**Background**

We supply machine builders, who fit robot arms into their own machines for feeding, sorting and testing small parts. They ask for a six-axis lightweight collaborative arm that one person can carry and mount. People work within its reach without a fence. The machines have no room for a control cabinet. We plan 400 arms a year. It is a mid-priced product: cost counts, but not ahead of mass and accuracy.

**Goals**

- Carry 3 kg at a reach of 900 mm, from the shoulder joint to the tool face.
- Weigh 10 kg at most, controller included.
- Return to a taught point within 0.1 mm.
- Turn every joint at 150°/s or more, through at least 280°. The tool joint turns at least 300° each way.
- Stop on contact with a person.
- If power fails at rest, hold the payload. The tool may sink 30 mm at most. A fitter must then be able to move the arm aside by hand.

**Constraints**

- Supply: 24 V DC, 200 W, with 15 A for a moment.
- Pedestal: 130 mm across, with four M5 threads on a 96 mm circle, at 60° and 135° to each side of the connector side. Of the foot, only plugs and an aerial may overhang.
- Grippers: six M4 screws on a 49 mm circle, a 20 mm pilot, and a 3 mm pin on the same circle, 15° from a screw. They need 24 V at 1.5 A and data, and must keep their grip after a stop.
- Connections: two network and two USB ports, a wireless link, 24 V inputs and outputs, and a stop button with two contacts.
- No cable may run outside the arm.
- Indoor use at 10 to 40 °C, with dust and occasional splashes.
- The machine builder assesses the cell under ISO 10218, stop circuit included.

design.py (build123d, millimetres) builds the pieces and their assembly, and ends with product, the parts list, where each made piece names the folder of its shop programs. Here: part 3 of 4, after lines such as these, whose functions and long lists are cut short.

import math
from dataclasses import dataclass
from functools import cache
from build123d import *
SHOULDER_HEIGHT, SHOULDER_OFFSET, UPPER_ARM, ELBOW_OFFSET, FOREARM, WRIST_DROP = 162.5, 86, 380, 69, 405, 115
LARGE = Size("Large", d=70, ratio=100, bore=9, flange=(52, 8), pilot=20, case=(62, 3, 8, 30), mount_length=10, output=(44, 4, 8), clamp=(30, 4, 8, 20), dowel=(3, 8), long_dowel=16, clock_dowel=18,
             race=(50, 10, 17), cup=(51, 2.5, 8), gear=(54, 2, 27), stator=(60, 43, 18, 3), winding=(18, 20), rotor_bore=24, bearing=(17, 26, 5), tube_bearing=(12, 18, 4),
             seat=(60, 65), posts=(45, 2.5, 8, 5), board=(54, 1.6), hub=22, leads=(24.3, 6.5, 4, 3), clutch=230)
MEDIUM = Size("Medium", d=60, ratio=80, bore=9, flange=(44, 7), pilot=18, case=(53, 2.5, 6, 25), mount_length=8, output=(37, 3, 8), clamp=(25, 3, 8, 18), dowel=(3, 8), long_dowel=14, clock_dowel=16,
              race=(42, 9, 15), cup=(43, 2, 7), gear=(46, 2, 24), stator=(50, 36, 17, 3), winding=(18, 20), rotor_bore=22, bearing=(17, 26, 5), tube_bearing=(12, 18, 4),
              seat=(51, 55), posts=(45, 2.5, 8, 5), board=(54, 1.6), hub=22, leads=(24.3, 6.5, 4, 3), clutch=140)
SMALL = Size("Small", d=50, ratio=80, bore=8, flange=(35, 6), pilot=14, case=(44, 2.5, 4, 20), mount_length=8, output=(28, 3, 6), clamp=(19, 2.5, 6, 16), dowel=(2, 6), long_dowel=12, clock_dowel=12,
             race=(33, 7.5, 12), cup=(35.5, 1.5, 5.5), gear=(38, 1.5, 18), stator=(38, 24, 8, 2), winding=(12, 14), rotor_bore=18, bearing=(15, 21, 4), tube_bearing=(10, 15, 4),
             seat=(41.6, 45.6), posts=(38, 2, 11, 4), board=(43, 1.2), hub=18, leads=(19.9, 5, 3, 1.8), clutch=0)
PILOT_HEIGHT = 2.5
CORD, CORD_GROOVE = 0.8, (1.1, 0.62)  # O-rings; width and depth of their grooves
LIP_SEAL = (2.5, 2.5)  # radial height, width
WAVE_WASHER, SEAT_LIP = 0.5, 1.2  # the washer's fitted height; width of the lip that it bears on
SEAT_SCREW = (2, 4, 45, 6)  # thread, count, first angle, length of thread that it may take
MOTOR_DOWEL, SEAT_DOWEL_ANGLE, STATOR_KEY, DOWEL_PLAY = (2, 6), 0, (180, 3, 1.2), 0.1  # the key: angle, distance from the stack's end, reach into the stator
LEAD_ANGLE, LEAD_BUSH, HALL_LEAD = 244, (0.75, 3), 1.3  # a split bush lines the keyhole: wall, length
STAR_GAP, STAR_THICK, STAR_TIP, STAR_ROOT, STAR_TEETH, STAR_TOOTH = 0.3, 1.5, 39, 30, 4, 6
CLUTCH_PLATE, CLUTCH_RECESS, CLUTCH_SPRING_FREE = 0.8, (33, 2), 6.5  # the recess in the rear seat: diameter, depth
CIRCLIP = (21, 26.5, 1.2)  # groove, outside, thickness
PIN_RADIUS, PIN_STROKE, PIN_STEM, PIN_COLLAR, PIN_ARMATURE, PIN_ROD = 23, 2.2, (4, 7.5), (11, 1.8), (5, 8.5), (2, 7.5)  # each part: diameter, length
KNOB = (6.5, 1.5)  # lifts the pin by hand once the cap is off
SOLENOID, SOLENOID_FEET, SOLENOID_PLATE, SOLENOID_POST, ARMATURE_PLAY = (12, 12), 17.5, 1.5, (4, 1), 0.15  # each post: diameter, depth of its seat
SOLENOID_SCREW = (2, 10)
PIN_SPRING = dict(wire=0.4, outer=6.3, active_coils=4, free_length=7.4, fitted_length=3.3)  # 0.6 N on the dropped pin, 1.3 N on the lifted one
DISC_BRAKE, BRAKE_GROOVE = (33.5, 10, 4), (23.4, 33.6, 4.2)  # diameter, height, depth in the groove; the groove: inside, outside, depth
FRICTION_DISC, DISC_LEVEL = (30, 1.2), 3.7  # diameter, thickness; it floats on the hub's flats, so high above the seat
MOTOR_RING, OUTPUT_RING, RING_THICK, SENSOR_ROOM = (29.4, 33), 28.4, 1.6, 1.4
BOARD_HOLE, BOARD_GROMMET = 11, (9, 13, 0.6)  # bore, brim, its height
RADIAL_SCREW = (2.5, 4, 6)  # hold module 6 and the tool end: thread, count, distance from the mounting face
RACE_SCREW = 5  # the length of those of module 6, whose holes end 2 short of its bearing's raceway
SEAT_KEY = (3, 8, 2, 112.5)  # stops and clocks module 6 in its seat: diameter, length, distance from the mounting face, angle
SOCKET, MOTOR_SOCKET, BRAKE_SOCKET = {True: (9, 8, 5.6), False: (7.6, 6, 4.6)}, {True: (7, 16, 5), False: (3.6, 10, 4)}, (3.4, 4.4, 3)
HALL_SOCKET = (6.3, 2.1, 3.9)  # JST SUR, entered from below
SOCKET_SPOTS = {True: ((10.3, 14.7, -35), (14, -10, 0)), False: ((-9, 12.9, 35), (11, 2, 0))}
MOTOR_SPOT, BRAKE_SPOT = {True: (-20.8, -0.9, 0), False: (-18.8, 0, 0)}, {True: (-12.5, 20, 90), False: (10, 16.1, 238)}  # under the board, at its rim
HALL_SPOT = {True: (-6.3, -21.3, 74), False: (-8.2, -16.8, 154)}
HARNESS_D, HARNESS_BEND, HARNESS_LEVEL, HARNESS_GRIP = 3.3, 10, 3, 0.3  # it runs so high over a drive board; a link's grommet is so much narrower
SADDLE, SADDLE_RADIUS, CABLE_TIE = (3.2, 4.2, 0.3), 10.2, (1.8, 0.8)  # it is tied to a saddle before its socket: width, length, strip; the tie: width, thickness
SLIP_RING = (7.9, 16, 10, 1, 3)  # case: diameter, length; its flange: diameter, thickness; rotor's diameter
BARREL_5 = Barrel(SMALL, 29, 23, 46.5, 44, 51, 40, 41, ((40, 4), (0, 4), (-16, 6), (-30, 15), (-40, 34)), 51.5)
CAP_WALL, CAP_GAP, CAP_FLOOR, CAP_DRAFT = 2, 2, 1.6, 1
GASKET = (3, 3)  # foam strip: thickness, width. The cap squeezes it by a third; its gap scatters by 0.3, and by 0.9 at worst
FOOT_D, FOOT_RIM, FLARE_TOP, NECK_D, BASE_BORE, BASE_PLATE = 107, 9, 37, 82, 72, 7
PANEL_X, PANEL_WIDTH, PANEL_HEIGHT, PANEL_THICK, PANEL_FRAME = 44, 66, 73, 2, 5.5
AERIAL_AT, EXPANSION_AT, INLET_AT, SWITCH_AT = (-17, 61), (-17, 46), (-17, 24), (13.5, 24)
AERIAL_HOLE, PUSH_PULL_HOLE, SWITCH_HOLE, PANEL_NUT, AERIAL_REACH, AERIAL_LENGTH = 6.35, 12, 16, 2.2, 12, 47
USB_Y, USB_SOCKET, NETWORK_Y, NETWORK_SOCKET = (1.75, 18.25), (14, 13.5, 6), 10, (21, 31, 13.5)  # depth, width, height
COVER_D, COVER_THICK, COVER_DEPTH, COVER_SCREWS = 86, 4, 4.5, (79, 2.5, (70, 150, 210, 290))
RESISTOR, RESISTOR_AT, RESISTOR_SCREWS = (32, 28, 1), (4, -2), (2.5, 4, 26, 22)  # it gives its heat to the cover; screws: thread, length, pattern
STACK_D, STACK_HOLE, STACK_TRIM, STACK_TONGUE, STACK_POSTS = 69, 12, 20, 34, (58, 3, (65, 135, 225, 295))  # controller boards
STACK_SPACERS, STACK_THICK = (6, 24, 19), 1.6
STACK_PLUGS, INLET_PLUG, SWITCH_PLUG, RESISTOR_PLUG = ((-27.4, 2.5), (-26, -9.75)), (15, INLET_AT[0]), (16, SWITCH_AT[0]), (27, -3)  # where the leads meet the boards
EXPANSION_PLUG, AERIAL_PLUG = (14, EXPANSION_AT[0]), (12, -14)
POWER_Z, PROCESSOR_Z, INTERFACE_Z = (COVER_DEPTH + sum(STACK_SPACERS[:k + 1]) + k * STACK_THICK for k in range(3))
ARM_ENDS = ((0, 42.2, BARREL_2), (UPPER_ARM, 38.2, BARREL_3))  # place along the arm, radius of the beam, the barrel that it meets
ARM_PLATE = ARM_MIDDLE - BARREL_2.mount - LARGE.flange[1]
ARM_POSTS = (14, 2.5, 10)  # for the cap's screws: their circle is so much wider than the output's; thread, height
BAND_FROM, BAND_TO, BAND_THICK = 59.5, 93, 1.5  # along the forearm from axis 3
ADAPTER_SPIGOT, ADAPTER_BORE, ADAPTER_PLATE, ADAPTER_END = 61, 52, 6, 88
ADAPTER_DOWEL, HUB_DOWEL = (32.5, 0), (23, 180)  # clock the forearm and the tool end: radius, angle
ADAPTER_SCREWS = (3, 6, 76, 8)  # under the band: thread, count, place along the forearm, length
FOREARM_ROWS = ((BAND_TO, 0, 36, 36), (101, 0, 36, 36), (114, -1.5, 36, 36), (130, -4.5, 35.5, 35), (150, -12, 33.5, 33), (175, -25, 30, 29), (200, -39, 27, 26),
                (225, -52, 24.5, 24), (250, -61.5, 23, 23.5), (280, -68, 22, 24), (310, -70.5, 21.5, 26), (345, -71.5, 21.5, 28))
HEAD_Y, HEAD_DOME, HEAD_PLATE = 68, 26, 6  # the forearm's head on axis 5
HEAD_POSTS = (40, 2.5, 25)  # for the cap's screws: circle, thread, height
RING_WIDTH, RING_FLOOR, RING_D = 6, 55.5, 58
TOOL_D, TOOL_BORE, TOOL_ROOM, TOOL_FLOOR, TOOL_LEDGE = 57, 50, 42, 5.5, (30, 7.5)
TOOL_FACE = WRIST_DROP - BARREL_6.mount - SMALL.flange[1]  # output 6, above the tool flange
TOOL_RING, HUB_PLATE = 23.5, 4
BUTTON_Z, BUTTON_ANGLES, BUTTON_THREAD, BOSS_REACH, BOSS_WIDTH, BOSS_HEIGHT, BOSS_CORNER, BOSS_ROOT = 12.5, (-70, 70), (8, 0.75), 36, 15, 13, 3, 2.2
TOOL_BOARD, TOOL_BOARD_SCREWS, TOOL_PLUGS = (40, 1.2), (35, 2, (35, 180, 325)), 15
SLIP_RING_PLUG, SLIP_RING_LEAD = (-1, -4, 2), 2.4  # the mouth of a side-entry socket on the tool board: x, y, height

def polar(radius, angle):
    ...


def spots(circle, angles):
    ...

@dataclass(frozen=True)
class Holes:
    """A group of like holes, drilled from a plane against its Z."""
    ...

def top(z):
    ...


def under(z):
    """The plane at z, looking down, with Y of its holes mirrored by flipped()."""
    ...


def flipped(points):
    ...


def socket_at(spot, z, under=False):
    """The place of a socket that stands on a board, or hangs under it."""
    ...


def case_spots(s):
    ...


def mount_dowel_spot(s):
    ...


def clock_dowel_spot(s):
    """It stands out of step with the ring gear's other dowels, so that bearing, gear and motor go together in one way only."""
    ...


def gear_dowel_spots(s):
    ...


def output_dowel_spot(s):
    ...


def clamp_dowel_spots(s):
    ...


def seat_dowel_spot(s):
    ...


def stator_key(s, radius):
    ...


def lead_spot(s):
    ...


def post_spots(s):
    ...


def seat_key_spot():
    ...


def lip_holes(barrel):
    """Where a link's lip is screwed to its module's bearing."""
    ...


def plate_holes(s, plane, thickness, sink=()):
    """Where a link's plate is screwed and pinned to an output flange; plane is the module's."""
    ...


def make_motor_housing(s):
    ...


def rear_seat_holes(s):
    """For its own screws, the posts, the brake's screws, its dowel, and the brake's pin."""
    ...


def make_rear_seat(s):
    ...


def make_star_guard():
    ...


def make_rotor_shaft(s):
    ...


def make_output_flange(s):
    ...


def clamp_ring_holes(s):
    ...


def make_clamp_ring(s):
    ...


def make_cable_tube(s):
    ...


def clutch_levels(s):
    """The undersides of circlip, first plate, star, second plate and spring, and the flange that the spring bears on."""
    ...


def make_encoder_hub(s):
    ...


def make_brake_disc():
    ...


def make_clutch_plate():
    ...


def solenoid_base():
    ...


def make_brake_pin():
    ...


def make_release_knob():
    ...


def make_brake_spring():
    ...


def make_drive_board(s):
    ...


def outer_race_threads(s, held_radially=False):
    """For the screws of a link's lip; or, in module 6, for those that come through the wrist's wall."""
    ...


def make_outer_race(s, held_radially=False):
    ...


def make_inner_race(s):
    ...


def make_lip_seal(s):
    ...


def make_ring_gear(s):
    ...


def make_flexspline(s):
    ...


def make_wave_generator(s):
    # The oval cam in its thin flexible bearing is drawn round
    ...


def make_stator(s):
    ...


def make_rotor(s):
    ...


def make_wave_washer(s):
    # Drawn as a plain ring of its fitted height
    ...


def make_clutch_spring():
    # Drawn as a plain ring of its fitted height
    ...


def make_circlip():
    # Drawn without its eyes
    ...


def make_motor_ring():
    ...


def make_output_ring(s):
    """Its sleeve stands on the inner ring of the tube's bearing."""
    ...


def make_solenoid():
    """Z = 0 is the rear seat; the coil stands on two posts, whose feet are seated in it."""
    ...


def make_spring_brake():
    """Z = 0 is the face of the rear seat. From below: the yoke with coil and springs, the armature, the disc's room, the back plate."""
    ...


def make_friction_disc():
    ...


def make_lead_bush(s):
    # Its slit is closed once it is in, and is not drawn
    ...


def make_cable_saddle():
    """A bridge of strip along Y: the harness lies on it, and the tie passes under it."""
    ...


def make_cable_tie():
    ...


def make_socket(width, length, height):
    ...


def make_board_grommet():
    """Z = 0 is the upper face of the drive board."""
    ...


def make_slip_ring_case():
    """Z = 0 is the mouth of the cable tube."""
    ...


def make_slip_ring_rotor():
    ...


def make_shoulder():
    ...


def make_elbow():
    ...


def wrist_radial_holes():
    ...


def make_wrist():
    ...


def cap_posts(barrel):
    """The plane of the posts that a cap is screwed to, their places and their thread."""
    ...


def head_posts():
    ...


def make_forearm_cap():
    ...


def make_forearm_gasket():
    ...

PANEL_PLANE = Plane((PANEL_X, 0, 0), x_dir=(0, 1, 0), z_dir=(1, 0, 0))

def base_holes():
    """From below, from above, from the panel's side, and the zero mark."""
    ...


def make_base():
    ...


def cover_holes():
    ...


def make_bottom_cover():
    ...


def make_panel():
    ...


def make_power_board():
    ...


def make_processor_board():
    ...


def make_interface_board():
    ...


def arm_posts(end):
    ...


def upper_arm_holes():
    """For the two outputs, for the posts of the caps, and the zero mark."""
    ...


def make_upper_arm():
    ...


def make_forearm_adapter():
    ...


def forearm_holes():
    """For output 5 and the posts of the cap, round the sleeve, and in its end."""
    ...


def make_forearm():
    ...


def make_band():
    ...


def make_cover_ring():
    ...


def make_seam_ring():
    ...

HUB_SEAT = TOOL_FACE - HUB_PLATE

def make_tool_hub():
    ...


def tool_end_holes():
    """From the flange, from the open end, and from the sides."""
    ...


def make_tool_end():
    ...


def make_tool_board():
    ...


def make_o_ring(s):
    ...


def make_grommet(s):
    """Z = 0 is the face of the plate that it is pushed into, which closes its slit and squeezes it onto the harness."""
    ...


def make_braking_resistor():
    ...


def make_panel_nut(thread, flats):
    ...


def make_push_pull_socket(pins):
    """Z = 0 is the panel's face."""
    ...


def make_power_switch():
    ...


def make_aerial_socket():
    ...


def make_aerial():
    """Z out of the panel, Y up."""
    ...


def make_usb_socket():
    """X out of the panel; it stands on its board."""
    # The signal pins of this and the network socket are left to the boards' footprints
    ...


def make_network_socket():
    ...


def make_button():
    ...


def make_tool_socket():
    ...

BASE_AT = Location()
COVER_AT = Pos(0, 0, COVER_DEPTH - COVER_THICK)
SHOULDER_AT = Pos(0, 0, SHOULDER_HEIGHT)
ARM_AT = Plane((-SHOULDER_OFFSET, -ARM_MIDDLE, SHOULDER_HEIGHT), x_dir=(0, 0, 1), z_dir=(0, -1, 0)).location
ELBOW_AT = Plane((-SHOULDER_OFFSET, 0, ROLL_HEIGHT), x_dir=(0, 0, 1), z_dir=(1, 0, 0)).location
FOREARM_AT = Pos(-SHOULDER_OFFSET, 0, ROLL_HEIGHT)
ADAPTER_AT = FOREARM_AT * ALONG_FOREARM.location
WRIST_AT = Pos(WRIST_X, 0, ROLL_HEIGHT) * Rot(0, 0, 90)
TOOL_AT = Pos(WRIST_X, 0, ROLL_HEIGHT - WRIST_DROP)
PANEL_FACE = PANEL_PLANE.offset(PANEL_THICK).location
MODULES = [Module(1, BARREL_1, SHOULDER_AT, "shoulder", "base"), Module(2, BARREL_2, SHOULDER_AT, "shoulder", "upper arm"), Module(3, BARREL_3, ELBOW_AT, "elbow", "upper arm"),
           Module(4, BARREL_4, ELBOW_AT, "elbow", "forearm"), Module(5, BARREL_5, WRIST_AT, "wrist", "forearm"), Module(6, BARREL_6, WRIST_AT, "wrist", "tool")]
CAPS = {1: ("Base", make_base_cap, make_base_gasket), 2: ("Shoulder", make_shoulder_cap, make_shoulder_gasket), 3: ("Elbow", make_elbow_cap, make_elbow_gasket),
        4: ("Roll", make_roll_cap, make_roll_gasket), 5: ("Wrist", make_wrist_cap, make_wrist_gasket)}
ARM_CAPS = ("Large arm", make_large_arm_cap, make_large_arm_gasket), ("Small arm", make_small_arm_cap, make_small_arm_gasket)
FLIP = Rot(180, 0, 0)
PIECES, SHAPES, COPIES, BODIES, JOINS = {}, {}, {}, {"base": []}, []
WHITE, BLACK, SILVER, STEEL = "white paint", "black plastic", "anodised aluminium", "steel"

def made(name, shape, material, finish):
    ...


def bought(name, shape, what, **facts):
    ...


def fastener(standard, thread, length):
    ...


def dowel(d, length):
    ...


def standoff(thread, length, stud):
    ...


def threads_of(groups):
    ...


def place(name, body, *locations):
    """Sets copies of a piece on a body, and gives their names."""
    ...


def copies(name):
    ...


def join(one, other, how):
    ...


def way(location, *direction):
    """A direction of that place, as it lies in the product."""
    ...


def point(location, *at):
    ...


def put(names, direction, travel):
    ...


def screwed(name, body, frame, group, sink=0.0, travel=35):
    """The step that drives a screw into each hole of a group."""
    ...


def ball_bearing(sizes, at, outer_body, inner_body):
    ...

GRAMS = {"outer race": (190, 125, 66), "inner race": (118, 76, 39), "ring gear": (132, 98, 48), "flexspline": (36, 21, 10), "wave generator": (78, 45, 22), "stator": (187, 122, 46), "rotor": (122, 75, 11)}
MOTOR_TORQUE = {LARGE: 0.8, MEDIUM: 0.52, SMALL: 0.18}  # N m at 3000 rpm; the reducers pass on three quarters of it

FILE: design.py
MOTOR_AMPS = {LARGE: 15, MEDIUM: 10, SMALL: 3.6}  # amplitude at that torque; at 3000 rpm the windings give back 11.2, 10.9 and 10.5 V of the bridges' 13.9
RATINGS = {LARGE: (60, 120, 180), MEDIUM: (30, 60, 225), SMALL: (10, 20, 225)}  # rated and peak N m, degrees a second
UNITS, CLUTCHES, SADDLES = {}, {}, {}  # for each module the copies that its drive, couple and brake name, those that slip on each other, and its cable saddle


def build_clutch(m, hub):
    """The slip clutch of a pin brake, stacked on its hub against the flange and shut in by the circlip."""
    s, rotor, front = m.size, f"rotor {m.number}", way(m.at, 0, 0, -1)
    clip_at, first_at, star_at, second_at, spring_at, _ = (m.at * Pos(0, 0, z) for z in clutch_levels(s))
    spring = bought(f"{s.name} clutch spring", make_clutch_spring, f"crest-to-crest wave spring {STAR_ROOT - 1} x {s.hub + 1}, {CLUTCH_SPRING_FREE} high when free, {s.clutch} N as fitted",
                    material="spring steel", finish="blackened steel", grams=2)
    plate, star = made("Clutch plate", make_clutch_plate, "phosphor bronze", "bronze"), made("Brake disc", make_brake_disc, "spring steel", "blackened steel")
    clip = bought("Circlip", make_circlip, f"circlip DIN 471, {s.hub} x {CIRCLIP[2]}", material="spring steel", finish="blackened steel", flexible=True)
    stack = [place(name, f"star {m.number}" if name == star else rotor, at) for name, at in ((spring, spring_at), (plate, second_at), (star, star_at), (plate, first_at), (clip, clip_at))]
    CLUTCHES[m.number] = stack[1] + stack[2]
    return {"group": f"clutch {m.number}", "steps": [{"put": hub}, *(put(copy, front, 15) for copy in stack)]}


def saddle_at(m):
    return m.at * Rot(0, 0, SOCKET_SPOTS[m.size.pin_brake][0][2]) * Pos(0, SADDLE_RADIUS, m.size.board_back)


def tie_harness(m):
    """The joint's twist ends at this tie, and does not reach the plug."""
    tie = bought("Cable tie", make_cable_tie, f"cable tie {CABLE_TIE[0]} x 71", material="PA6", finish=BLACK, flexible=True)
    return {"put": join(place(tie, m.case, saddle_at(m)), SADDLES[m.number], "tie"), "in_place": "tied"}


def build_board(m):
    """A drive board with its sockets, and the saddle and grommet for the harness."""
    s, back, front, family = m.size, way(m.at, 0, 0, 1), way(m.at, 0, 0, -1), "Large" if m.size.pin_brake else "Small"
    board = place(made(f"{family} drive board", lambda: make_drive_board(s), "FR4", "green"), m.case, m.at * Pos(0, 0, s.board_front))

    def sockets(name, size, what, grams, spots, under):
        piece = bought(name, lambda: make_socket(*size), f"keyed socket and plug, {what}", material="PA6", finish="yellow plastic", grams=grams)
        return join(place(piece, m.case, *(m.at * socket_at(spot, s.board_front if under else s.board_back, under) for spot in spots)), board, "solder")

    amps, grams = (15, 1.5) if s.pin_brake else (7, 0.5)
    above = sockets(f"{family} harness socket", SOCKET[s.pin_brake], f"2 power poles of {amps} A and 4 poles of 3 A", grams, SOCKET_SPOTS[s.pin_brake], False)
    saddle = bought("Cable saddle", make_cable_saddle, "solder-in saddle for a cable tie", material="brass", finish="nickel")
    SADDLES[m.number] = join(place(saddle, m.case, saddle_at(m)), board, "solder")
    below = sockets(f"{family} motor socket", MOTOR_SOCKET[s.pin_brake], f"3 poles, {amps} A, {2 * amps} A for a moment", grams, [MOTOR_SPOT[s.pin_brake]], True)
    below += sockets("Brake socket", BRAKE_SOCKET, "2 poles, 2 A", 0.1, [BRAKE_SPOT[s.pin_brake]], True)
    below += sockets("Hall socket", HALL_SOCKET, "5 poles at 0.8 pitch", 0.1, [HALL_SPOT[s.pin_brake]], True)
    grommet = bought("Board grommet", make_board_grommet, f"push-in grommet for an {BOARD_HOLE} hole, NBR", material="rubber NBR", finish="black rubber")
    return {"group": f"board {m.number}", "steps": [{"put": board}, put(above + SADDLES[m.number], back, 10), put(below, front, 10), put(join(place(grommet, m.case, m.at * Pos(0, 0, s.board_back)), board, "press"), back, 10)]}


def build_module(m):
    """Places the pieces of a joint module, and gives the group that builds it."""
    s, at, n, rotor = m.size, m.at, m.number, f"rotor {m.number}"
    back, front, family = way(at, 0, 0, 1), way(at, 0, 0, -1), "Large" if s.pin_brake else "Small"
    level = lambda z, places=((0, 0),): [at * Pos(x, y, z) for x, y in places]
    own = lambda name, shape, material, finish, body: place(made(f"{s.name} {name}", lambda: shape(s), material, finish), body, at)
    unit = lambda name, shape, what, finish, body, kind=s.name, **facts: place(
        bought(f"{kind} {name}", lambda: shape(s), what, finish=finish, material="steel", grams=GRAMS[name][(LARGE, MEDIUM, SMALL).index(s)], **facts), body, at)
    motor = f"frameless torque motor {s.stator[0]} x {s.stator[2]}, 24 V, {MOTOR_TORQUE[s]} N m at {MOTOR_AMPS[s]} A and 3000 rpm, with three Hall sensors"
    reducer = f"strain wave reducer set {s.d}, ratio {s.ratio}"
    held_radially = not m.barrel.cap
    race, race_kind = f"crossed-roller output bearing {s.pilot} x {s.d} x {s.race[2]}" + ", with radial threads" * held_radially, "Tool roll" if held_radially else s.name

    housing = own("motor housing", make_motor_housing, "aluminium 6061-T6", SILVER, m.case)
    stator_pin = join(place(dowel(*MOTOR_DOWEL), m.case, at * stator_key(s, s.stator[0] / 2 - STATOR_KEY[2]).location), housing, "press")
    seat_pin = join(place(dowel(*MOTOR_DOWEL), m.case, *level(s.housing_back - MOTOR_DOWEL[1] / 2, seat_dowel_spot(s))), housing, "press")
    stator = join(unit("stator", make_stator, motor, "copper", m.case), housing, "glue")
    shaft = own("rotor shaft", make_rotor_shaft, "alloy steel 42CrMo4", STEEL, rotor)
    magnets = join(unit("rotor", make_rotor, motor, "dark grey paint", rotor), shaft, "glue")
    seat = own("rear seat", make_rear_seat, "aluminium 6061-T6", SILVER, m.case)
    bush = bought(f"{family} lead bush", lambda: make_lead_bush(s), f"split bush for a {s.leads[1]:g} hole, NBR", material="rubber NBR", finish="black rubber")
    front_outer, front_inner = ball_bearing(s.bearing, *level(s.front_bearing), m.case, rotor)
    rear_outer, rear_inner = ball_bearing(s.bearing, *level(s.rear_bearing), m.case, rotor)
    join(front_outer, housing, "press"), join(front_inner + rear_inner, shaft, "press")
    join(rear_outer, seat, "glue")  # retaining compound, which sets after the wave washer has preloaded the pair
    washer = place(bought(f"{family} wave washer", lambda: make_wave_washer(s), f"wave washer for a {s.bearing[1]} bearing seat, {2 * WAVE_WASHER:g} high when free", material="spring steel", finish="blackened steel"), m.case, *level(s.bearing_back))
    generator = join(unit("wave generator", make_wave_generator, reducer, STEEL, rotor), shaft, "press")
    hub = join(place(made(f"{family} encoder hub", lambda: make_encoder_hub(s), "aluminium 6061-T6", SILVER), rotor, *level(s.hub_front)), shaft, "press")
    motor_steps = [{"put": housing}, put(stator_pin, way(at, *polar(1, STATOR_KEY[0]), 0), 12), put(seat_pin, back, 10), put(front_outer + front_inner, back, 40), put(stator, back, 40),
                   {"group": f"shaft {n}", "steps": [{"put": shaft}, put(magnets, front, 45), put(rear_outer + rear_inner, back, 25)]}, put([f"@shaft {n}"], back, 50),
                   put(washer, back, 20), put(seat, back, 25), screwed(fastener("ISO4762", SEAT_SCREW[0], 12 if s.pin_brake else 10), m.case, at, rear_seat_holes(s)[0]),
                   put(join(place(bush, m.case, *level(s.seat_back, [lead_spot(s)])), seat, "press"), back, 12), put(generator, front, 20)]
    brake_holes, guard = rear_seat_holes(s)[2], []
    if s.pin_brake:
        pin_at = at * Pos(0, PIN_RADIUS, s.seat_back)
        pin = place(made("Brake pin", make_brake_pin, "case-hardening steel 16MnCr5", STEEL), f"brake pin {n}", pin_at * Pos(0, 0, PIN_STROKE))
        spring = place(made("Brake spring", make_brake_spring, "spring steel", STEEL), m.case, pin_at * Pos(0, 0, solenoid_base()))
        solenoid = f"pull solenoid 24 V, 16 ohms, cone pole, held with 0.6 W; 1.8 N when warm at {PIN_STROKE} mm with a 1.5 A pulse"
        coil = place(bought("Brake solenoid", make_solenoid, solenoid, material="steel", finish="zinc steel", grams=9), m.case, pin_at)
        knob_at = pin_at * Pos(0, 0, solenoid_base() + PIN_ARMATURE[1] + PIN_ROD[1] - KNOB[1])
        knob = join(place(made("Release knob", make_release_knob, "aluminium 6061-T6", "aluminium"), f"brake pin {n}", knob_at), pin, "press")
        guard = [put(place(made("Star guard", make_star_guard, "aluminium 5052-H32", "aluminium"), m.case, *level(s.seat_top)), back, 25)]
        motor_steps += [build_clutch(m, hub), put([f"@clutch {n}"], back, 15), put(pin, back, 20), put(spring, back, 25), put(coil, back, 25),
                        screwed(fastener("ISO4762", *SOLENOID_SCREW), m.case, at, brake_holes, -solenoid_base() - SOLENOID_PLATE), put(knob, back, 10)]
    else:
        brake, pin, spring = f"spring-applied brake {DISC_BRAKE[0]} x {DISC_BRAKE[1]}, 0.2 N m, 24 V, opened with 10 W for 0.2 s and held with 1.2 W", [], []
        coil = place(bought("Spring brake", make_spring_brake, brake, material="steel", finish="zinc steel", grams=31), m.case, *level(s.seat_back))
        disc = place(bought("Spring brake disc", make_friction_disc, brake, material="steel", finish="dark grey paint", grams=3), rotor, *level(s.seat_back + DISC_LEVEL))
        motor_steps += [put(coil + disc, back, 15), screwed(fastener("ISO4762", 2, 6), m.case, at, brake_holes, -2), put(hub, back, 15)]

    outer = unit("outer race", lambda s: make_outer_race(s, held_radially), race, "blackened steel", m.case, race_kind, threads=threads_of(outer_race_threads(s, held_radially)))
    inner = unit("inner race", make_inner_race, race, "blackened steel", m.output, race_kind)
    seal = join(place(bought(f"{s.name} lip seal", lambda: make_lip_seal(s), f"rotary lip seal {s.race[0]} x {s.race[0] + 2 * LIP_SEAL[0]} x {LIP_SEAL[1]}, NBR", material="rubber NBR", finish="black rubber"), m.case, at), outer, "press")
    flange = own("output flange", make_output_flange, "alloy steel 42CrMo4", STEEL, m.output)
    flexspline = unit("flexspline", make_flexspline, reducer, STEEL, m.output)
    clamp = own("clamp ring", make_clamp_ring, "alloy steel 42CrMo4", STEEL, m.output)
    gear = unit("ring gear", make_ring_gear, reducer, "blackened steel", m.case)
    o_rings = place(bought(f"{s.name} O-ring", lambda: make_o_ring(s), f"ORING {s.gear[0]}x{CORD}"), m.case, *level(s.race[2] + CORD_GROOVE[1] / 2), *level(s.gear_back - CORD_GROOVE[1] / 2))
    tube = join(own("cable tube", make_cable_tube, "aluminium 6061-T6", SILVER, m.output), flange, "press")
    # Dowels carry the torque beside the screws' friction: from flexspline to flange, and from ring gear to bearing
    dowels = join(place(dowel(s.dowel[0], s.long_dowel), m.output, *level(s.race[1] + s.cup[1] - s.long_dowel, clamp_dowel_spots(s))), inner, "press")
    join(dowels, flange, "glue"), join(dowels, flexspline, "glue")  # retaining compound fills their play, and sets after the clamp screws are tight
    dowels += join(place(dowel(*s.dowel), m.case, *level(s.race[2] - s.dowel[1] / 2, gear_dowel_spots(s))), outer, "press")
    dowels += join(place(dowel(s.dowel[0], s.clock_dowel), m.case, *level(s.race[2] - s.dowel[1] / 2, clock_dowel_spot(s))), outer, "press")
    # The output's dowel is pressed into the bare flange; the cable tube goes in while a sleeve can still back the clamp ring through the open cup
    output_pin = join(place(dowel(*s.dowel), m.output, *level(-s.flange[1] - s.dowel[1] / 2, output_dowel_spot(s))), flange, "press")
    gear_steps = [{"put": outer + inner}, put(seal, front, 10), {"group": f"flange {n}", "steps": [{"put": flange}, put(output_pin, front, 12)]}, put([f"@flange {n}"], front, 15),
                  put(dowels, back, 25), put(flexspline, back, 25), put(clamp, back, 30),
                  screwed(fastener("ISO4762", s.clamp[1], s.clamp[3]), m.output, at, clamp_ring_holes(s)[0], travel=45),
                  {"group": f"ring gear {n}", "steps": [{"put": gear}, put(o_rings[:1], front, 6), put(o_rings[1:], back, 6)]}, put([f"@ring gear {n}"], back, 25), put(tube, front, 100)]

    tube_outer, tube_inner = ball_bearing(s.tube_bearing, *level(s.tube_bearing_front), rotor, m.output)
    join(tube_outer, hub, "press")
    magnet = dict(material="steel", finish="dark grey plastic", grams=3)
    rings = join(place(bought("Motor encoder ring", make_motor_ring, f"axial pole ring {MOTOR_RING[1]} across, 38 pole pairs, on a steel carrier", **magnet), rotor, *level(s.hub_back)), hub, "glue")
    rings += join(place(bought(f"{family} output encoder ring", lambda: make_output_ring(s), f"axial nonius ring {OUTPUT_RING} across, 32 and 31 pole pairs, on a steel carrier", **magnet), m.output, *level(s.hub_back)), tube, "glue")
    thread, stud = s.posts[1], 2 * s.posts[1]
    board_fixing = standoff(thread, s.posts[3], stud) if m.barrel.cap else fastener("ISO7045", thread, 5)
    pins = join(place(dowel(*s.dowel), m.case, *level(-s.dowel[1] / 2, mount_dowel_spot(s))), outer, "press") if m.barrel.cap else []
    case_holes = Holes(under(s.gear_back + s.case_grip - s.case[3]), flipped(case_spots(s)), s.case[1], s.case[3])
    last_steps = [put(pins, front, 12)] if pins else []
    if held_radially:  # module 6: the key for its seat, and the slip ring in its cable tube
        what, mouth = f"capsule slip ring {SLIP_RING[0]}, 8 rings of 2 A, with leads", level(-s.flange[1] - PILOT_HEIGHT)
        slip_ring = join(place(bought("Slip ring", make_slip_ring_case, what, material="PA6", finish=BLACK, grams=3), m.output, *mouth), tube, "glue")
        slip_ring += place(bought("Slip ring rotor", make_slip_ring_rotor, what, material="PA6", finish=BLACK, grams=1), m.case, *mouth)
        key = join(place(dowel(*SEAT_KEY[:2]), m.case, *level(SEAT_KEY[2], [seat_key_spot()])), outer, "glue")
        last_steps += [put(slip_ring, front, 25), put(key, way(at, *polar(1, SEAT_KEY[3]), 0), 8)]
    UNITS[n] = dict(motor=stator + magnets, gearing=generator + flexspline, coil=coil, pin=pin, spring=spring, seat=seat)
    return {"group": f"module {n}", "steps": [
        *motor_steps, {"group": f"reducer {n}", "steps": gear_steps}, put([f"@reducer {n}"], front, 70), screwed(fastener("ISO4762", s.case[1], s.case[3]), m.case, at, case_holes, travel=50),
        put(tube_outer + tube_inner, back, 15), put(rings, back, 12), *guard, put(place(standoff(thread, s.posts[2], stud), m.case, *level(s.post_foot, post_spots(s))), back, 25),
        build_board(m), put([f"@board {n}"], back, 15), put(place(board_fixing, m.case, *level(s.board_back, post_spots(s))), back, 15), *last_steps, *([tie_harness(m)] if held_radially else [])]}


def mount_module(m):
    """The steps that build a module and screw it into its link."""
    s, steps = m.size, [build_module(m)]
    if m.barrel.cap:
        holes = lip_holes(m.barrel)[0]
        return steps + [put([f"@module {m.number}"], way(m.at, 0, 0, 1), 135), screwed(fastener("ISO4762", s.case[1], s.mount_length), m.case, m.link, holes, holes.sink[1], 20)]
    return steps + [put([f"@module {m.number}"], way(m.at, 0, 0, -1), 75), *(screwed(fastener("ISO10642", RADIAL_SCREW[0], RACE_SCREW), m.case, m.link, hole, travel=15) for hole in wrist_radial_holes())]


def output_screws(m, thickness, travel=30):
    s = m.size
    length = max(n for n in (8, 10, 12, 14, 16) if n <= thickness + s.flange[1] - 0.5)
    return screwed(fastener("ISO4762" if m.number < 6 else "ISO10642", s.output[1], length), m.output, Location(), plate_holes(s, Plane(m.at), thickness)[0], travel=travel)


def fit_grommet(m, link, thickness):
    """It grips the harness where that leaves a module's bore, and takes the weight and whip of the run through the link."""
    s = m.size
    grommet = bought(f"{s.name} grommet", lambda: make_grommet(s), f"split strain-relief grommet for a {s.pilot} hole and a {HARNESS_D} cable, NBR", material="rubber NBR", finish="black rubber")
    return put(join(place(grommet, m.output, m.at * Pos(0, 0, -s.flange[1] - thickness) * FLIP), link, "press"), way(m.at, 0, 0, -1), 10)


def fit_cap(name, cap_shape, gasket_shape, body, at, posts, colour="black"):
    """A cap with its gasket, which its three screws squeeze onto the link's rim."""
    plane, places, thread = posts
    length, outward = round(2 * thread), way(at * plane.location, 0, 0, 1)
    lid = place(made(f"{name} cap", cap_shape, "PC-ABS", f"{colour} plastic"), body, at)
    strip = f"self-adhesive EPDM sponge strip for up to 100 C, {GASKET[0]} thick and {GASKET[1]} wide, cut to the {name.lower()} cap's rim and butt-joined"
    seal = join(place(bought(f"{name} gasket", gasket_shape, strip, material="foam", finish=f"{colour} rubber"), body, at), lid, "glue")
    return [{"group": f"{name.lower()} cap", "steps": [{"put": lid}, put(seal, [-c for c in outward], 20)]}, put([f"@{name.lower()} cap"], outward, 45),
            screwed(fastener("ISO7045", thread, length), body, at, Holes(plane.offset(CAP_FLOOR), places, thread, length))]

def build_controller():
    """The stack of boards on the bottom cover, and the panel with its sockets. All leads are plugged in on the bench, and both go into the base together."""
    up, out, (thread, posts) = [0, 0, 1], [1, 0, 0], (STACK_POSTS[1], spots(STACK_POSTS[0], STACK_POSTS[2]))
    steps = [{"put": place(made("Bottom cover", make_bottom_cover, "aluminium 5052-H32", "aluminium"), "base", COVER_AT)}]
    resistor = bought("Braking resistor", make_braking_resistor, "thick-film resistor on steel, 2.2 ohms, 40 W on a heat sink, 500 W for 1 s, with thermal fuse", material="steel", finish="dark grey paint", grams=8)
    steps += [put(place(resistor, "base", Pos(*RESISTOR_AT, COVER_DEPTH)), up, 10), screwed(fastener("ISO7380", *RESISTOR_SCREWS[:2]), "base", COVER_AT, cover_holes()[2], -RESISTOR[2], 12)]
    usb = bought("USB socket", make_usb_socket, "USB-A socket, right angle", material="steel", finish="chrome", grams=2)
    network = bought("Network socket", make_network_socket, "double RJ45 socket with isolating transformers", material="PA6", finish=BLACK, grams=9)
    for k, (name, shape, z, socket, ys) in enumerate((("Power board", make_power_board, POWER_Z, None, ()), ("Processor board", make_processor_board, PROCESSOR_Z, network, (NETWORK_Y,)),
                                                      ("Interface board", make_interface_board, INTERFACE_Z, usb, USB_Y))):
        board = place(made(name, shape, "FR4", "green"), "base", Pos(0, 0, z))
        steps += [put(place(standoff(thread, STACK_SPACERS[k], 5 if k else COVER_THICK), "base", *(Pos(x, y, z - STACK_SPACERS[k]) for x, y in posts)), up, 10), put(board, up, 10)]
        steps += [put(join(place(socket, "base", *(Pos(PANEL_X + PANEL_THICK, y, z + STACK_THICK) for y in ys)), board, "solder"), up, 10)] if socket else []
    steps.append(screwed(fastener("ISO7045", thread, 6), "base", BASE_AT, Holes(top(INTERFACE_Z + STACK_THICK), posts, thread, 6), travel=12))

    panel = [{"put": place(made("Panel", make_panel, "aluminium 5052-H32", "#1c2fa8 paint"), "base", PANEL_PLANE.location)}]
    for name, shape, what, finish, at, d, flats, pitch, grams in (
            ("Power inlet", lambda: make_push_pull_socket(2), "push-pull panel socket, 2 poles, 24 V 15 A", "chrome", INLET_AT, PUSH_PULL_HOLE, 14, 1, 11),
            ("Expansion socket", lambda: make_push_pull_socket(16), "push-pull panel socket, 16 poles", "chrome", EXPANSION_AT, PUSH_PULL_HOLE, 14, 1, 11),
            ("Power switch", make_power_switch, "latching push switch 16 mm with blue light ring, 24 V 3 A", "chrome", SWITCH_AT, SWITCH_HOLE, 19, 1, 14),
            ("Aerial socket", make_aerial_socket, "SMA bulkhead socket", "gold", AERIAL_AT, AERIAL_HOLE, 8, 0.7, 3)):
        thread = lambda male, z0, z1: {"male": male, "d": d, "pitch": pitch, "from": [0, 0, z0], "to": [0, 0, z1]}
        socket = place(bought(name, shape, what, material="brass", finish=finish, grams=grams, threads=[thread(True, 0, -9)] + [thread(True, 2, 6)] * (d == AERIAL_HOLE)), "base", PANEL_FACE * Pos(*at))
        nut = bought(f"Panel nut {d:g}", lambda: make_panel_nut(d, flats), f"panel nut {d:g} x {pitch}", material="brass", finish="nickel", threads=[thread(False, 0, PANEL_NUT)])
        panel += [put(socket, out, 30), put(place(nut, "base", PANEL_FACE * Pos(*at, -PANEL_THICK - PANEL_NUT)), [-1, 0, 0], 25)]
    aerial = bought("Aerial", make_aerial, "stub aerial 2.4 GHz with right-angle SMA plug", material="TPE", finish=BLACK, grams=7, threads=[thread(False, 2, 6)])
    steps += [{"group": "panel", "steps": panel}, put(["@panel"], out, 35)]
    return [{"group": "controller", "steps": steps}, put(["@controller"], [0, 0, -1], 80), screwed(fastener("ISO10642", COVER_SCREWS[1], 10), "base", COVER_AT, cover_holes()[0], travel=15),
            screwed(fastener("ISO7380", 2.5, 6), "base", BASE_AT, base_holes()[2][0], -PANEL_THICK, 15),
            put(place(aerial, "base", PANEL_FACE * Pos(*AERIAL_AT)), out, 15)]


def build_tool_end():
    ports, up = tool_end_holes()[2], [0, 0, 1]
    steps = [{"put": place(made("Tool end", make_tool_end, "aluminium 6061-T6", SILVER), "tool", TOOL_AT)},
             put(place(made("Tool board", make_tool_board, "FR4", "green"), "tool", TOOL_AT * Pos(0, 0, TOOL_LEDGE[1])), up, 30),
             screwed(fastener("ISO7045", TOOL_BOARD_SCREWS[1], 5), "tool", TOOL_AT, tool_end_holes()[1][0], -TOOL_BOARD[1])]
    for port, (name, shape, what, length) in zip(ports, (("Tool socket", make_tool_socket, "push-pull panel socket, 6 poles, M8 x 0.75", 7), *[("Button", make_button, "lit push button, M8 x 0.75", 10)] * 2)):
        threads = [{"male": True, "d": BUTTON_THREAD[0], "pitch": BUTTON_THREAD[1], "from": [0, 0, 0], "to": [0, 0, -length]}]
        steps.append(screwed(bought(name, shape, what, material="brass", finish="chrome", grams=4, threads=threads), "tool", TOOL_AT, port, travel=25))
    return {"group": "tool end", "steps": steps}


def build_robot():
    """Places every piece, from the base out, and gives the order of assembly."""
    m1, m2, m3, m4, m5, m6 = MODULES
    casting = lambda name, shape, body, at: place(made(name, shape, "aluminium A356", WHITE), body, at)
    rubber = lambda name, shape, body, at: {"put": place(made(name, shape, "silicone", "black rubber"), body, at), "in_place": "opened"}  # a closed ring, stretched on by hand
    clocked = lambda piece, body, at, spot, z: join(place(dowel(*SMALL.dowel), body, at * Pos(*polar(*spot), z - SMALL.dowel[1] / 2)), piece, "press")
    down, up, outward, inward, forward = [0, 0, -1], [0, 0, 1], [0, -1, 0], [0, 1, 0], [-1, 0, 0]
    base = casting("Base", make_base, "base", BASE_AT)
    order = [{"put": base},
             {"group": "shoulder", "steps": [{"put": casting("Shoulder", make_shoulder, "shoulder", SHOULDER_AT)}, *mount_module(m1), *mount_module(m2)]}, put(["@shoulder"], up, 30),
             output_screws(m1, BASE_PLATE, 100), fit_grommet(m1, base, BASE_PLATE), *build_controller()]
    arm, forearm = casting("Upper arm", make_upper_arm, "upper arm", ARM_AT), casting("Forearm", make_forearm, "forearm", FOREARM_AT)
    adapter, hub = place(made("Forearm adapter", make_forearm_adapter, "aluminium 6061-T6", WHITE), "forearm", ADAPTER_AT), place(made("Tool hub", make_tool_hub, "aluminium 6061-T6", SILVER), "tool", TOOL_AT)
    order += [put(arm, outward, 50), output_screws(m2, ARM_PLATE),
              {"group": "elbow", "steps": [{"put": casting("Elbow", make_elbow, "elbow", ELBOW_AT)}, *mount_module(m3), *mount_module(m4)]}, put(["@elbow"], inward, 45), output_screws(m3, ARM_PLATE),
              fit_grommet(m2, arm, ARM_PLATE), fit_grommet(m3, arm, ARM_PLATE),
              *(screwed(standoff(*ARM_POSTS[1:], 5), "upper arm", ARM_AT, holes) for holes in upper_arm_holes()[1]),
              put(adapter, forward, 15), output_screws(m4, ADAPTER_PLATE, 50), fit_grommet(m4, adapter, ADAPTER_PLATE),
              put(clocked(adapter, "forearm", ADAPTER_AT, ADAPTER_DOWEL, BAND_FROM), forward, 35), put(forearm, forward, 35),
              *(screwed(fastener("ISO10642", ADAPTER_SCREWS[0], ADAPTER_SCREWS[3]), "forearm", FOREARM_AT, hole, travel=14) for hole in forearm_holes()[1]),
              rubber("Band", make_band, "forearm", ADAPTER_AT * Pos(0, 0, BAND_FROM))]
    # Module 6 goes in first with both its leads plugged; module 5 then takes the free end of one
    wrist = [{"put": casting("Wrist", make_wrist, "wrist", WRIST_AT)}, *mount_module(m6), *mount_module(m5),
             put(place(made("Seam ring", make_seam_ring, "silicone", "black rubber"), "wrist", m5.at * FLIP * Pos(0, 0, BARREL_5.seam - BARREL_5.mount)), outward, 12)]
    order += [{"group": "wrist", "steps": wrist}, put(["@wrist"], inward, 20), output_screws(m5, HEAD_PLATE, 50), fit_grommet(m5, forearm, HEAD_PLATE),
              screwed(standoff(*HEAD_POSTS[1:], 5), "forearm", FOREARM_AT, forearm_holes()[0][2], travel=45),
              put(hub, down, 15), output_screws(m6, HUB_PLATE), put(clocked(hub, "tool", TOOL_AT, HUB_DOWEL, HUB_SEAT), down, 10), build_tool_end(), put(["@tool end"], down, 20),
              *(screwed(fastener("ISO10642", RADIAL_SCREW[0], 6), "tool", TOOL_AT, hole, travel=12) for hole in tool_end_holes()[2][3:]),
              rubber("Cover ring", make_cover_ring, "wrist", m6.at * Pos(0, 0, RADIAL_SCREW[2] - RING_WIDTH / 2)), rubber("Cover ring", make_cover_ring, "tool", TOOL_AT * Pos(0, 0, TOOL_RING - RING_WIDTH / 2))]
    for m in MODULES[:5]:
        order += [tie_harness(m), *fit_cap(*CAPS[m.number], m.case, m.link, cap_posts(m.barrel))]
    for names, end in zip(ARM_CAPS, ARM_ENDS):
        order += fit_cap(*names, "upper arm", ARM_AT, arm_posts(end), "white")
    return order + fit_cap("Forearm", make_forearm_cap, make_forearm_gasket, "forearm", FOREARM_AT, head_posts())


# ---------------------------------------------------------------- Harness
def stop(body, frame, at, heading):
    return [body, point(frame, *at), way(frame, *heading)]


def backward(stops):
    return [[body, at, [-c for c in heading]] for body, at, heading in stops[::-1]]


def to_board(m):
    """From a module's cable tube, over the grommet and the saddle, to the first socket on its board."""
    s, (x, y, turn), length = m.size, SOCKET_SPOTS[m.size.pin_brake][0], SOCKET[m.size.pin_brake][1]
    frame, level, aside = m.at * Rot(0, 0, turn), s.board_back + HARNESS_LEVEL, -1.8
    return [stop(m.case, frame, (0, aside, level - HARNESS_BEND), (0, 0, 1)), stop(m.case, frame, (0, aside + HARNESS_BEND, level), (0, 1, 0)), stop(m.case, frame, (0, math.hypot(x, y) - length / 2, level), (0, 1, 0))]


def through_bore(m):
    """Between the link's grommet and the board's tie the wires lie in a slack bow, and share the joint's twist."""
    s, frame = m.size, m.at * Rot(0, 0, SOCKET_SPOTS[m.size.pin_brake][0][2])
    return [stop(m.output, m.at, (0, 0, -s.flange[1] - PILOT_HEIGHT), (0, 0, 1)), stop(m.case, frame, (0, (s.bore - HARNESS_D) / 2 - 0.3, s.gear_back), (0, 0, 1)), *to_board(m)]


def from_board(m, run):
    """From a board's second socket, straight over the board."""
    frame, length = m.at * socket_at(SOCKET_SPOTS[m.size.pin_brake][1], m.size.board_back), SOCKET[m.size.pin_brake][1]
    return [stop(m.case, frame, (0, -length / 2 - reach, HARNESS_LEVEL), (0, -1, 0)) for reach in (0, run)]


def harness():
    m1, m2, m3, m4, m5, m6 = MODULES
    # A loop over the interface board lets the controller come out of the base
    r, level = HARNESS_BEND + 1, INTERFACE_Z + 9
    loop = [stop("base", BASE_AT, *p) for p in (((0, 0, POWER_Z + STACK_THICK), (0, 0, 1)), ((0, 0, level - r), (0, 0, 1)), ((r, 0, level), (1, 0, 0)), ((2 * r, r, level), (0, 1, 0)), ((r, 2 * r, level), (-1, 0, 0)),
                                                ((-r, 2 * r, level + 1), (-1, 0, 0)), ((-2 * r, r, level + 1), (0, -1, 0)), ((-r, 0, level + 1), (1, 0, 0)), ((0, 0, level + 1 + r), (0, 0, 1)))]
    arm = [stop("upper arm", ARM_AT, *p) for p in (((0, 0, 0), (0, 0, 1)), ((r, 0, r), (1, 0, 0)), ((50, 0, 8), (1, 0, -0.1)), ((UPPER_ARM / 2, 0, 0), (1, 0, 0)),
                                                   ((UPPER_ARM - 50, 0, 8), (1, 0, 0.1)), ((UPPER_ARM - r, 0, r), (1, 0, 0)), ((UPPER_ARM, 0, 0), (0, 0, -1)))]
    rows = [(BAND_FROM, 0), *FOREARM_ROWS[3::2], (FOREARM - 14, -HEAD_Y - 4)]
    forearm = [stop("forearm", FOREARM_AT, (-BAND_FROM, 0, 0), (-1, 0, 0))]
    forearm += [stop("forearm", FOREARM_AT, (-b[0], b[1], 0), (a[0] - c[0], c[1] - a[1], 0)) for a, b, c in zip(rows, rows[1:], rows[2:])]
    forearm += [stop("forearm", FOREARM_AT, (-rows[-1][0], rows[-1][1], 0), (-1, 0, 0)), stop("forearm", FOREARM_AT, (-FOREARM, rows[-1][1] + 14, 0), (0, 1, 0))]
    runs = [loop + through_bore(m1), from_board(m1, 8) + backward(from_board(m2, 8)), backward(through_bore(m2)) + arm + through_bore(m3),
            from_board(m3, 6) + backward(from_board(m4, 18)), backward(through_bore(m4)) + forearm + through_bore(m5), from_board(m5, 17) + backward(from_board(m6, 1.5))]
    # The slip ring's lead lies in a loop over the tool board, so that it can be plugged in before the tool end is closed
    mouth, r, (x, y, plug) = -SMALL.flange[1] - PILOT_HEIGHT, 3 * SLIP_RING_LEAD + 0.1, SLIP_RING_PLUG
    face = TOOL_FACE - PILOT_HEIGHT - SLIP_RING[3]
    level, socket = face - r, TOOL_LEDGE[1] + TOOL_BOARD[1] + plug / 2 + 0.3
    service_loop = (((0, 0, face), (0, 0, -1)), ((-r, 0, level), (-1, 0, 0)), ((-2 * r, r, level), (0, 1, 0)), ((-r, 2 * r, level), (1, 0, 0)), ((0, r, level), (0, -1, 0)), ((x, y, socket), (0, -1, 0)))
    slip_ring = [[stop(m6.case, m6.at, (0, 0, mouth + SLIP_RING[1] + 3), (0, 0, 1)), *to_board(m6)], [stop("tool", TOOL_AT, *p) for p in service_loop]]
    return [dict(d=d, finish="red rubber", through=run) for d, group in ((HARNESS_D, runs), (SLIP_RING_LEAD, slip_ring)) for run in group]


def into_socket(m, spot, size, across=0.0, up=0.0):
    """The end of a lead, in the mouth of a socket under a drive board."""
    frame = socket_at(spot, m.size.board_front)
    return point(frame, across, -size[1] / 2, up - size[2] / 2), way(frame, 0, 1, 0)


def leads():
    """Motor and brake leads, and the wiring of the controller and the tool end."""
    wires = []  # a bundle of leads is drawn as one cable, or as two
    for m in MODULES:
        s, (radius, hole, _, sleeve) = m.size, m.size.leads
        keyhole, bore, mouth = Rot(0, 0, LEAD_ANGLE), hole - 2 * LEAD_BUSH[0], into_socket(m, MOTOR_SPOT[s.pin_brake], MOTOR_SOCKET[s.pin_brake])
        rising = lambda across: [(point(keyhole, r, share * across, z), (0, 0, 1)) for r, share, z in ((radius - hole / 5, 0.7, s.stack_back + s.stator[3]), (radius, 1, s.seat_back))]
        over = (*polar(radius - 1, LEAD_ANGLE - 28), mouth[0][2] - 0.6), (*polar(1, LEAD_ANGLE - 120), 0.25)
        wires.append((sleeve, m.case, m.at, *rising((sleeve - bore) / 2 + 0.1), over, mouth))
        wires.append((HALL_LEAD, m.case, m.at, *rising((bore - HALL_LEAD) / 2 - 0.1), ((*HALL_SPOT[s.pin_brake][:2], s.board_front - HALL_SOCKET[2]), (0, 0, 1))))
        for side in (-0.6, 0.6):
            if s.pin_brake:
                mouth = into_socket(m, BRAKE_SPOT[True], BRAKE_SOCKET, across=side)
                wires.append((0.8, m.case, m.at, ((-math.sqrt((SOLENOID[0] / 2) ** 2 - (mouth[0][1] - PIN_RADIUS) ** 2), mouth[0][1], mouth[0][2]), (-1, 0, 0)), mouth))
            else:
                z = s.seat_back + 2.5 + side
                wires.append((0.8, m.case, m.at, ((*polar(DISC_BRAKE[0] / 2, 132), z), (*polar(1, 95), 0.3)), ((*polar(s.posts[0] / 2 + 0.5, 105), z + 3.5), (*polar(1, 15), 0.5)), into_socket(m, BRAKE_SPOT[False], BRAKE_SOCKET, up=side)))
    face, floor = PANEL_X + PANEL_THICK, POWER_Z + STACK_THICK
    for d, at, depth, plug, level in ((3, INLET_AT, 18, INLET_PLUG, floor), (2, SWITCH_AT, 20, SWITCH_PLUG, floor), (2, EXPANSION_AT, 18, EXPANSION_PLUG, PROCESSOR_Z + STACK_THICK)):
        wires.append((d, "base", BASE_AT, ((face - depth, *at), (-1, 0, 0)), ((*plug, level), (0, 0, -1))))
    (x, y), bend = RESISTOR_PLUG, 7  # the resistor's lead goes round the power board's edge, inside the panel's box
    wires.append((2.2, "base", BASE_AT, ((RESISTOR_AT[0] + RESISTOR[0] / 2 - 2, y, COVER_DEPTH + RESISTOR[2] + 1), (1, 0, 0)), ((x + bend, y, COVER_DEPTH + 2.5), (1, 0, 0)), ((x + 2 * bend, y, COVER_DEPTH + 2.5 + bend), (0, 0, 1)),
                  ((x + 2 * bend, y, floor + 13), (0, 0, 1)), ((x + bend, y, floor + 13 + bend), (-1, 0, 0)), ((x, y, floor + 13), (0, 0, -1)), ((x, y, floor), (0, 0, -1))))
    wires.append((1.1, "base", BASE_AT, ((face - 9, *AERIAL_AT), (-1, 0, 0)), ((22, AERIAL_AT[0], AERIAL_AT[1] + 4), (-1, 0, 0)), ((*AERIAL_PLUG, INTERFACE_Z + STACK_THICK), (0, 0, -1))))
    wires += [(2.5, "base", BASE_AT, ((*plug, low + STACK_THICK), (0, 0, 1)), ((*plug, high), (0, 0, 1))) for plug, low, high in zip(STACK_PLUGS, (POWER_Z, PROCESSOR_Z), (PROCESSOR_Z, INTERFACE_Z))]
    for angle, tail in ((0, TOOL_D / 2 - 7), *((a, BOSS_REACH - 14) for a in BUTTON_ANGLES)):
        wires += [(0.8, "tool", TOOL_AT * Rot(0, 0, angle), ((tail, y, BUTTON_Z), (-1, 0, 0)), ((TOOL_PLUGS, y, TOOL_LEDGE[1] + TOOL_BOARD[1]), (0, 0, -1))) for y in (-1, 1)]
    return [dict(d=d, finish="black rubber", through=[stop(body, frame, *p) for p in points]) for d, body, frame, *points in wires]


if __name__ == "__main__":
    order = build_robot()
    assembly = Compound(children=[
        *copies("Base"),  # Base
        *copies("Shoulder"),  # Shoulder
        *copies("Large motor housing"),  # Large motor housing
        *copies("Dowel 2x6"),  # Dowel 2x6
        *copies("Large stator"),  # Large stator
        *copies("Large rotor shaft"),  # Large rotor shaft
        *copies("Large rotor"),  # Large rotor
        *copies("Large rear seat"),  # Large rear seat
        *copies("Bearing 6803 outer ring"),  # Bearing 6803 outer ring
        *copies("Bearing 6803 inner ring"),  # Bearing 6803 inner ring
        *copies("Large wave washer"),  # Large wave washer
        *copies("Large wave generator"),  # Large wave generator
        *copies("Large encoder hub"),  # Large encoder hub
        *copies("Cap screw M2x12"),  # Cap screw M2x12
        *copies("Large lead bush"),  # Large lead bush
        *copies("Brake pin"),  # Brake pin
        *copies("Brake spring"),  # Brake spring
        *copies("Brake solenoid"),  # Brake solenoid
        *copies("Release knob"),  # Release knob
        *copies("Star guard"),  # Star guard
        *copies("Large clutch spring"),  # Large clutch spring
        *copies("Clutch plate"),  # Clutch plate
        *copies("Brake disc"),  # Brake disc
        *copies("Circlip"),  # Circlip
        *copies("Cap screw M2x10"),  # Cap screw M2x10
        *copies("Large outer race"),  # Large outer race
        *copies("Large inner race"),  # Large inner race
        *copies("Large lip seal"),  # Large lip seal
        *copies("Large output flange"),  # Large output flange
        *copies("Large flexspline"),  # Large flexspline
        *copies("Large clamp ring"),  # Large clamp ring
        *copies("Large ring gear"),  # Large ring gear
        *copies("Large O-ring"),  # Large O-ring
        *copies("Large cable tube"),  # Large cable tube
        *copies("Dowel 3x16"),  # Dowel 3x16
        *copies("Dowel 3x8"),  # Dowel 3x8
        *copies("Dowel 3x18"),  # Dowel 3x18
        *copies("Cap screw M4x20"),  # Cap screw M4x20
        *copies("Bearing 6701 outer ring"),  # Bearing 6701 outer ring
        *copies("Bearing 6701 inner ring"),  # Bearing 6701 inner ring
        *copies("Motor encoder ring"),  # Motor encoder ring
        *copies("Large output encoder ring"),  # Large output encoder ring
        *copies("Cap screw M3x30"),  # Cap screw M3x30
        *copies("Standoff M2.5x8"),  # Standoff M2.5x8
        *copies("Large drive board"),  # Large drive board
        *copies("Large harness socket"),  # Large harness socket
        *copies("Cable saddle"),  # Cable saddle
        *copies("Large motor socket"),  # Large motor socket
        *copies("Brake socket"),  # Brake socket
        *copies("Hall socket"),  # Hall socket
        *copies("Board grommet"),  # Board grommet
        *copies("Standoff M2.5x5"),  # Standoff M2.5x5
        *copies("Cap screw M3x10"),  # Cap screw M3x10
        *copies("Cap screw M4x14"),  # Cap screw M4x14
        *copies("Large grommet"),  # Large grommet
        *copies("Bottom cover"),  # Bottom cover
        *copies("Braking resistor"),  # Braking resistor
        *copies("Button head screw M2.5x4"),  # Button head screw M2.5x4
        *copies("Power board"),  # Power board
        *copies("Standoff M3x6"),  # Standoff M3x6
        *copies("Processor board"),  # Processor board
        *copies("Standoff M3x24"),  # Standoff M3x24
        *copies("Network socket"),  # Network socket
        *copies("Interface board"),  # Interface board
        *copies("Standoff M3x19"),  # Standoff M3x19
        *copies("USB socket"),  # USB socket
        *copies("Pan head screw M3x6"),  # Pan head screw M3x6
        *copies("Panel"),  # Panel
        *copies("Power inlet"),  # Power inlet
        *copies("Panel nut 12"),  # Panel nut 12
        *copies("Expansion socket"),  # Expansion socket
        *copies("Power switch"),  # Power switch
        *copies("Panel nut 16"),  # Panel nut 16
        *copies("Aerial socket"),  # Aerial socket
        *copies("Panel nut 6.35"),  # Panel nut 6.35
        *copies("Countersunk screw M2.5x10"),  # Countersunk screw M2.5x10
        *copies("Button head screw M2.5x6"),  # Button head screw M2.5x6
        *copies("Aerial"),  # Aerial
        *copies("Upper arm"),  # Upper arm
        *copies("Forearm"),  # Forearm
        *copies("Forearm adapter"),  # Forearm adapter
        *copies("Tool hub"),  # Tool hub
        *copies("Elbow"),  # Elbow
        *copies("Medium motor housing"),  # Medium motor housing
        *copies("Medium stator"),  # Medium stator
        *copies("Medium rotor shaft"),  # Medium rotor shaft
        *copies("Medium rotor"),  # Medium rotor
        *copies("Medium rear seat"),  # Medium rear seat
        *copies("Medium wave generator"),  # Medium wave generator
        *copies("Medium clutch spring"),  # Medium clutch spring
        *copies("Medium outer race"),  # Medium outer race
        *copies("Medium inner race"),  # Medium inner race
        *copies("Medium lip seal"),  # Medium lip seal
        *copies("Medium output flange"),  # Medium output flange
        *copies("Medium flexspline"),  # Medium flexspline
        *copies("Medium clamp ring"),  # Medium clamp ring
        *copies("Medium ring gear"),  # Medium ring gear
        *copies("Medium O-ring"),  # Medium O-ring
        *copies("Medium cable tube"),  # Medium cable tube
        *copies("Dowel 3x14"),  # Dowel 3x14
        *copies("Cap screw M3x18"),  # Cap screw M3x18
        *copies("Cap screw M2.5x25"),  # Cap screw M2.5x25
        *copies("Cap screw M2.5x8"),  # Cap screw M2.5x8
        *copies("Small motor housing"),  # Small motor housing
        *copies("Small stator"),  # Small stator
        *copies("Small rotor shaft"),  # Small rotor shaft
        *copies("Small rotor"),  # Small rotor
        *copies("Small rear seat"),  # Small rear seat
        *copies("Bearing 6702 outer ring"),  # Bearing 6702 outer ring
        *copies("Bearing 6702 inner ring"),  # Bearing 6702 inner ring
        *copies("Small wave washer"),  # Small wave washer
        *copies("Small wave generator"),  # Small wave generator
        *copies("Small encoder hub"),  # Small encoder hub
        *copies("Small lead bush"),  # Small lead bush
        *copies("Spring brake"),  # Spring brake
        *copies("Spring brake disc"),  # Spring brake disc
        *copies("Cap screw M2x6"),  # Cap screw M2x6
        *copies("Small outer race"),  # Small outer race
        *copies("Small inner race"),  # Small inner race
        *copies("Small lip seal"),  # Small lip seal
        *copies("Small output flange"),  # Small output flange
        *copies("Small flexspline"),  # Small flexspline
        *copies("Small clamp ring"),  # Small clamp ring
        *copies("Small ring gear"),  # Small ring gear
        *copies("Small O-ring"),  # Small O-ring
        *copies("Small cable tube"),  # Small cable tube
        *copies("Dowel 2x12"),  # Dowel 2x12
        *copies("Cap screw M2.5x16"),  # Cap screw M2.5x16
        *copies("Bearing 6700 outer ring"),  # Bearing 6700 outer ring
        *copies("Bearing 6700 inner ring"),  # Bearing 6700 inner ring
        *copies("Small output encoder ring"),  # Small output encoder ring
        *copies("Cap screw M2.5x20"),  # Cap screw M2.5x20
        *copies("Standoff M2x11"),  # Standoff M2x11
        *copies("Small drive board"),  # Small drive board
        *copies("Small harness socket"),  # Small harness socket
        *copies("Small motor socket"),  # Small motor socket
        *copies("Standoff M2x4"),  # Standoff M2x4
        *copies("Cap screw M3x14"),  # Cap screw M3x14
        *copies("Medium grommet"),  # Medium grommet
        *copies("Standoff M2.5x10"),  # Standoff M2.5x10
        *copies("Small grommet"),  # Small grommet
        *copies("Countersunk screw M3x8"),  # Countersunk screw M3x8
        *copies("Band"),  # Band
        *copies("Wrist"),  # Wrist
        *copies("Tool roll outer race"),  # Tool roll outer race
        *copies("Tool roll inner race"),  # Tool roll inner race
        *copies("Slip ring"),  # Slip ring
        *copies("Slip ring rotor"),  # Slip ring rotor
        *copies("Pan head screw M2x5"),  # Pan head screw M2x5
        *copies("Cable tie"),  # Cable tie
        *copies("Countersunk screw M2.5x5"),  # Countersunk screw M2.5x5
        *copies("Seam ring"),  # Seam ring
        *copies("Standoff M2.5x25"),  # Standoff M2.5x25
        *copies("Tool end"),  # Tool end
        *copies("Tool board"),  # Tool board
        *copies("Tool socket"),  # Tool socket
        *copies("Button"),  # Button
        *copies("Countersunk screw M2.5x6"),  # Countersunk screw M2.5x6
        *copies("Cover ring"),  # Cover ring
        *copies("Base cap"),  # Base cap
        *copies("Base gasket"),  # Base gasket
        *copies("Pan head screw M2.5x5"),  # Pan head screw M2.5x5
        *copies("Shoulder cap"),  # Shoulder cap
        *copies("Shoulder gasket"),  # Shoulder gasket
        *copies("Elbow cap"),  # Elbow cap
        *copies("Elbow gasket"),  # Elbow gasket
        *copies("Roll cap"),  # Roll cap
        *copies("Roll gasket"),  # Roll gasket
        *copies("Pan head screw M2x4"),  # Pan head screw M2x4
        *copies("Wrist cap"),  # Wrist cap
        *copies("Wrist gasket"),  # Wrist gasket
        *copies("Large arm cap"),  # Large arm cap
        *copies("Large arm gasket"),  # Large arm gasket
        *copies("Small arm cap"),  # Small arm cap
        *copies("Small arm gasket"),  # Small arm gasket
        *copies("Forearm cap"),  # Forearm cap
        *copies("Forearm gasket"),  # Forearm gasket
    ])

    AXES = [("base", "base", "shoulder", (0, 0, 1), (-178, 178)), ("shoulder", "shoulder", "upper arm", (0, 1, 0), (-178, 178)), ("elbow", "upper arm", "elbow", (0, 1, 0), (-88, 235)),
            ("forearm roll", "elbow", "forearm", (1, 0, 0), (-178, 178)), ("wrist pitch", "forearm", "wrist", (0, 1, 0), (-88, 268)), ("tool roll", "wrist", "tool", (0, 0, 1), (-360, 360))]
    BRAKED = [(m, UNITS[m.number], m.at * Pos(0, PIN_RADIUS, m.size.seat_back + solenoid_base())) for m in MODULES if m.size.pin_brake]

    product = {
        "name": "Six-axis lightweight collaborative arm",
        "yearly": 400,
        "pieces": PIECES,
        "bodies": BODIES,
        "joins": JOINS,
        "joints": [*(dict(name=name, type="hinge", on=on, moves=moves, at=point(m.at, 0, 0, 0), axis=axis, range=limits) for m, (name, on, moves, axis, limits) in zip(MODULES, AXES)),
                   *(dict(name=f"rotor {m.number}", type="hinge", on=m.case, moves=f"rotor {m.number}", at=point(m.at, 0, 0, m.size.stack_front), axis=axis[3]) for m, axis in zip(MODULES, AXES)),
                   *(dict(name=f"clutch {m.number}", type="hinge", on=f"rotor {m.number}", moves=f"star {m.number}", at=point(m.at, 0, 0, clutch_levels(m.size)[2]), axis=way(m.at, 0, 0, 1), holds_by=CLUTCHES[m.number]) for m, _, _ in BRAKED),
                   *(dict(name=f"brake {m.number}", type="slide", on=m.case, moves=f"brake pin {m.number}", at=point(at, 0, 0, 0), axis=way(at, 0, 0, -1), range=[0, PIN_STROKE], holds_by="load") for m, _, at in BRAKED)],
        "stops": [dict(joint=f"brake {m.number}", at=end, between=unit["pin"] + unit[other]) for m, unit, _ in BRAKED for end, other in ((0, "coil"), (PIN_STROKE, "seat"))],
        "springs": [{"copy": unit["spring"][0], "from": [m.case, point(at, 0, 0, PIN_SPRING["fitted_length"])], "to": [f"brake pin {m.number}", point(at, 0, 0, 0)]} for m, unit, at in BRAKED],
        "couples": [dict(follows=f"rotor {m.number}", drive=axis[0], ratio=m.size.ratio * (1 if m.case == axis[2] else -1), between=UNITS[m.number]["gearing"], unit=True) for m, axis in zip(MODULES, AXES)],

        "drives": [dict(zip(("rated", "peak", "speed"), RATINGS[m.size]), joint=axis[0], by=UNITS[m.number]["motor"], brake=True) for m, axis in zip(MODULES, AXES)],
        "tools": [{"on": "Tool end-1", "at": point(TOOL_AT, 0, 0, 0), "payload_kg": 3}],
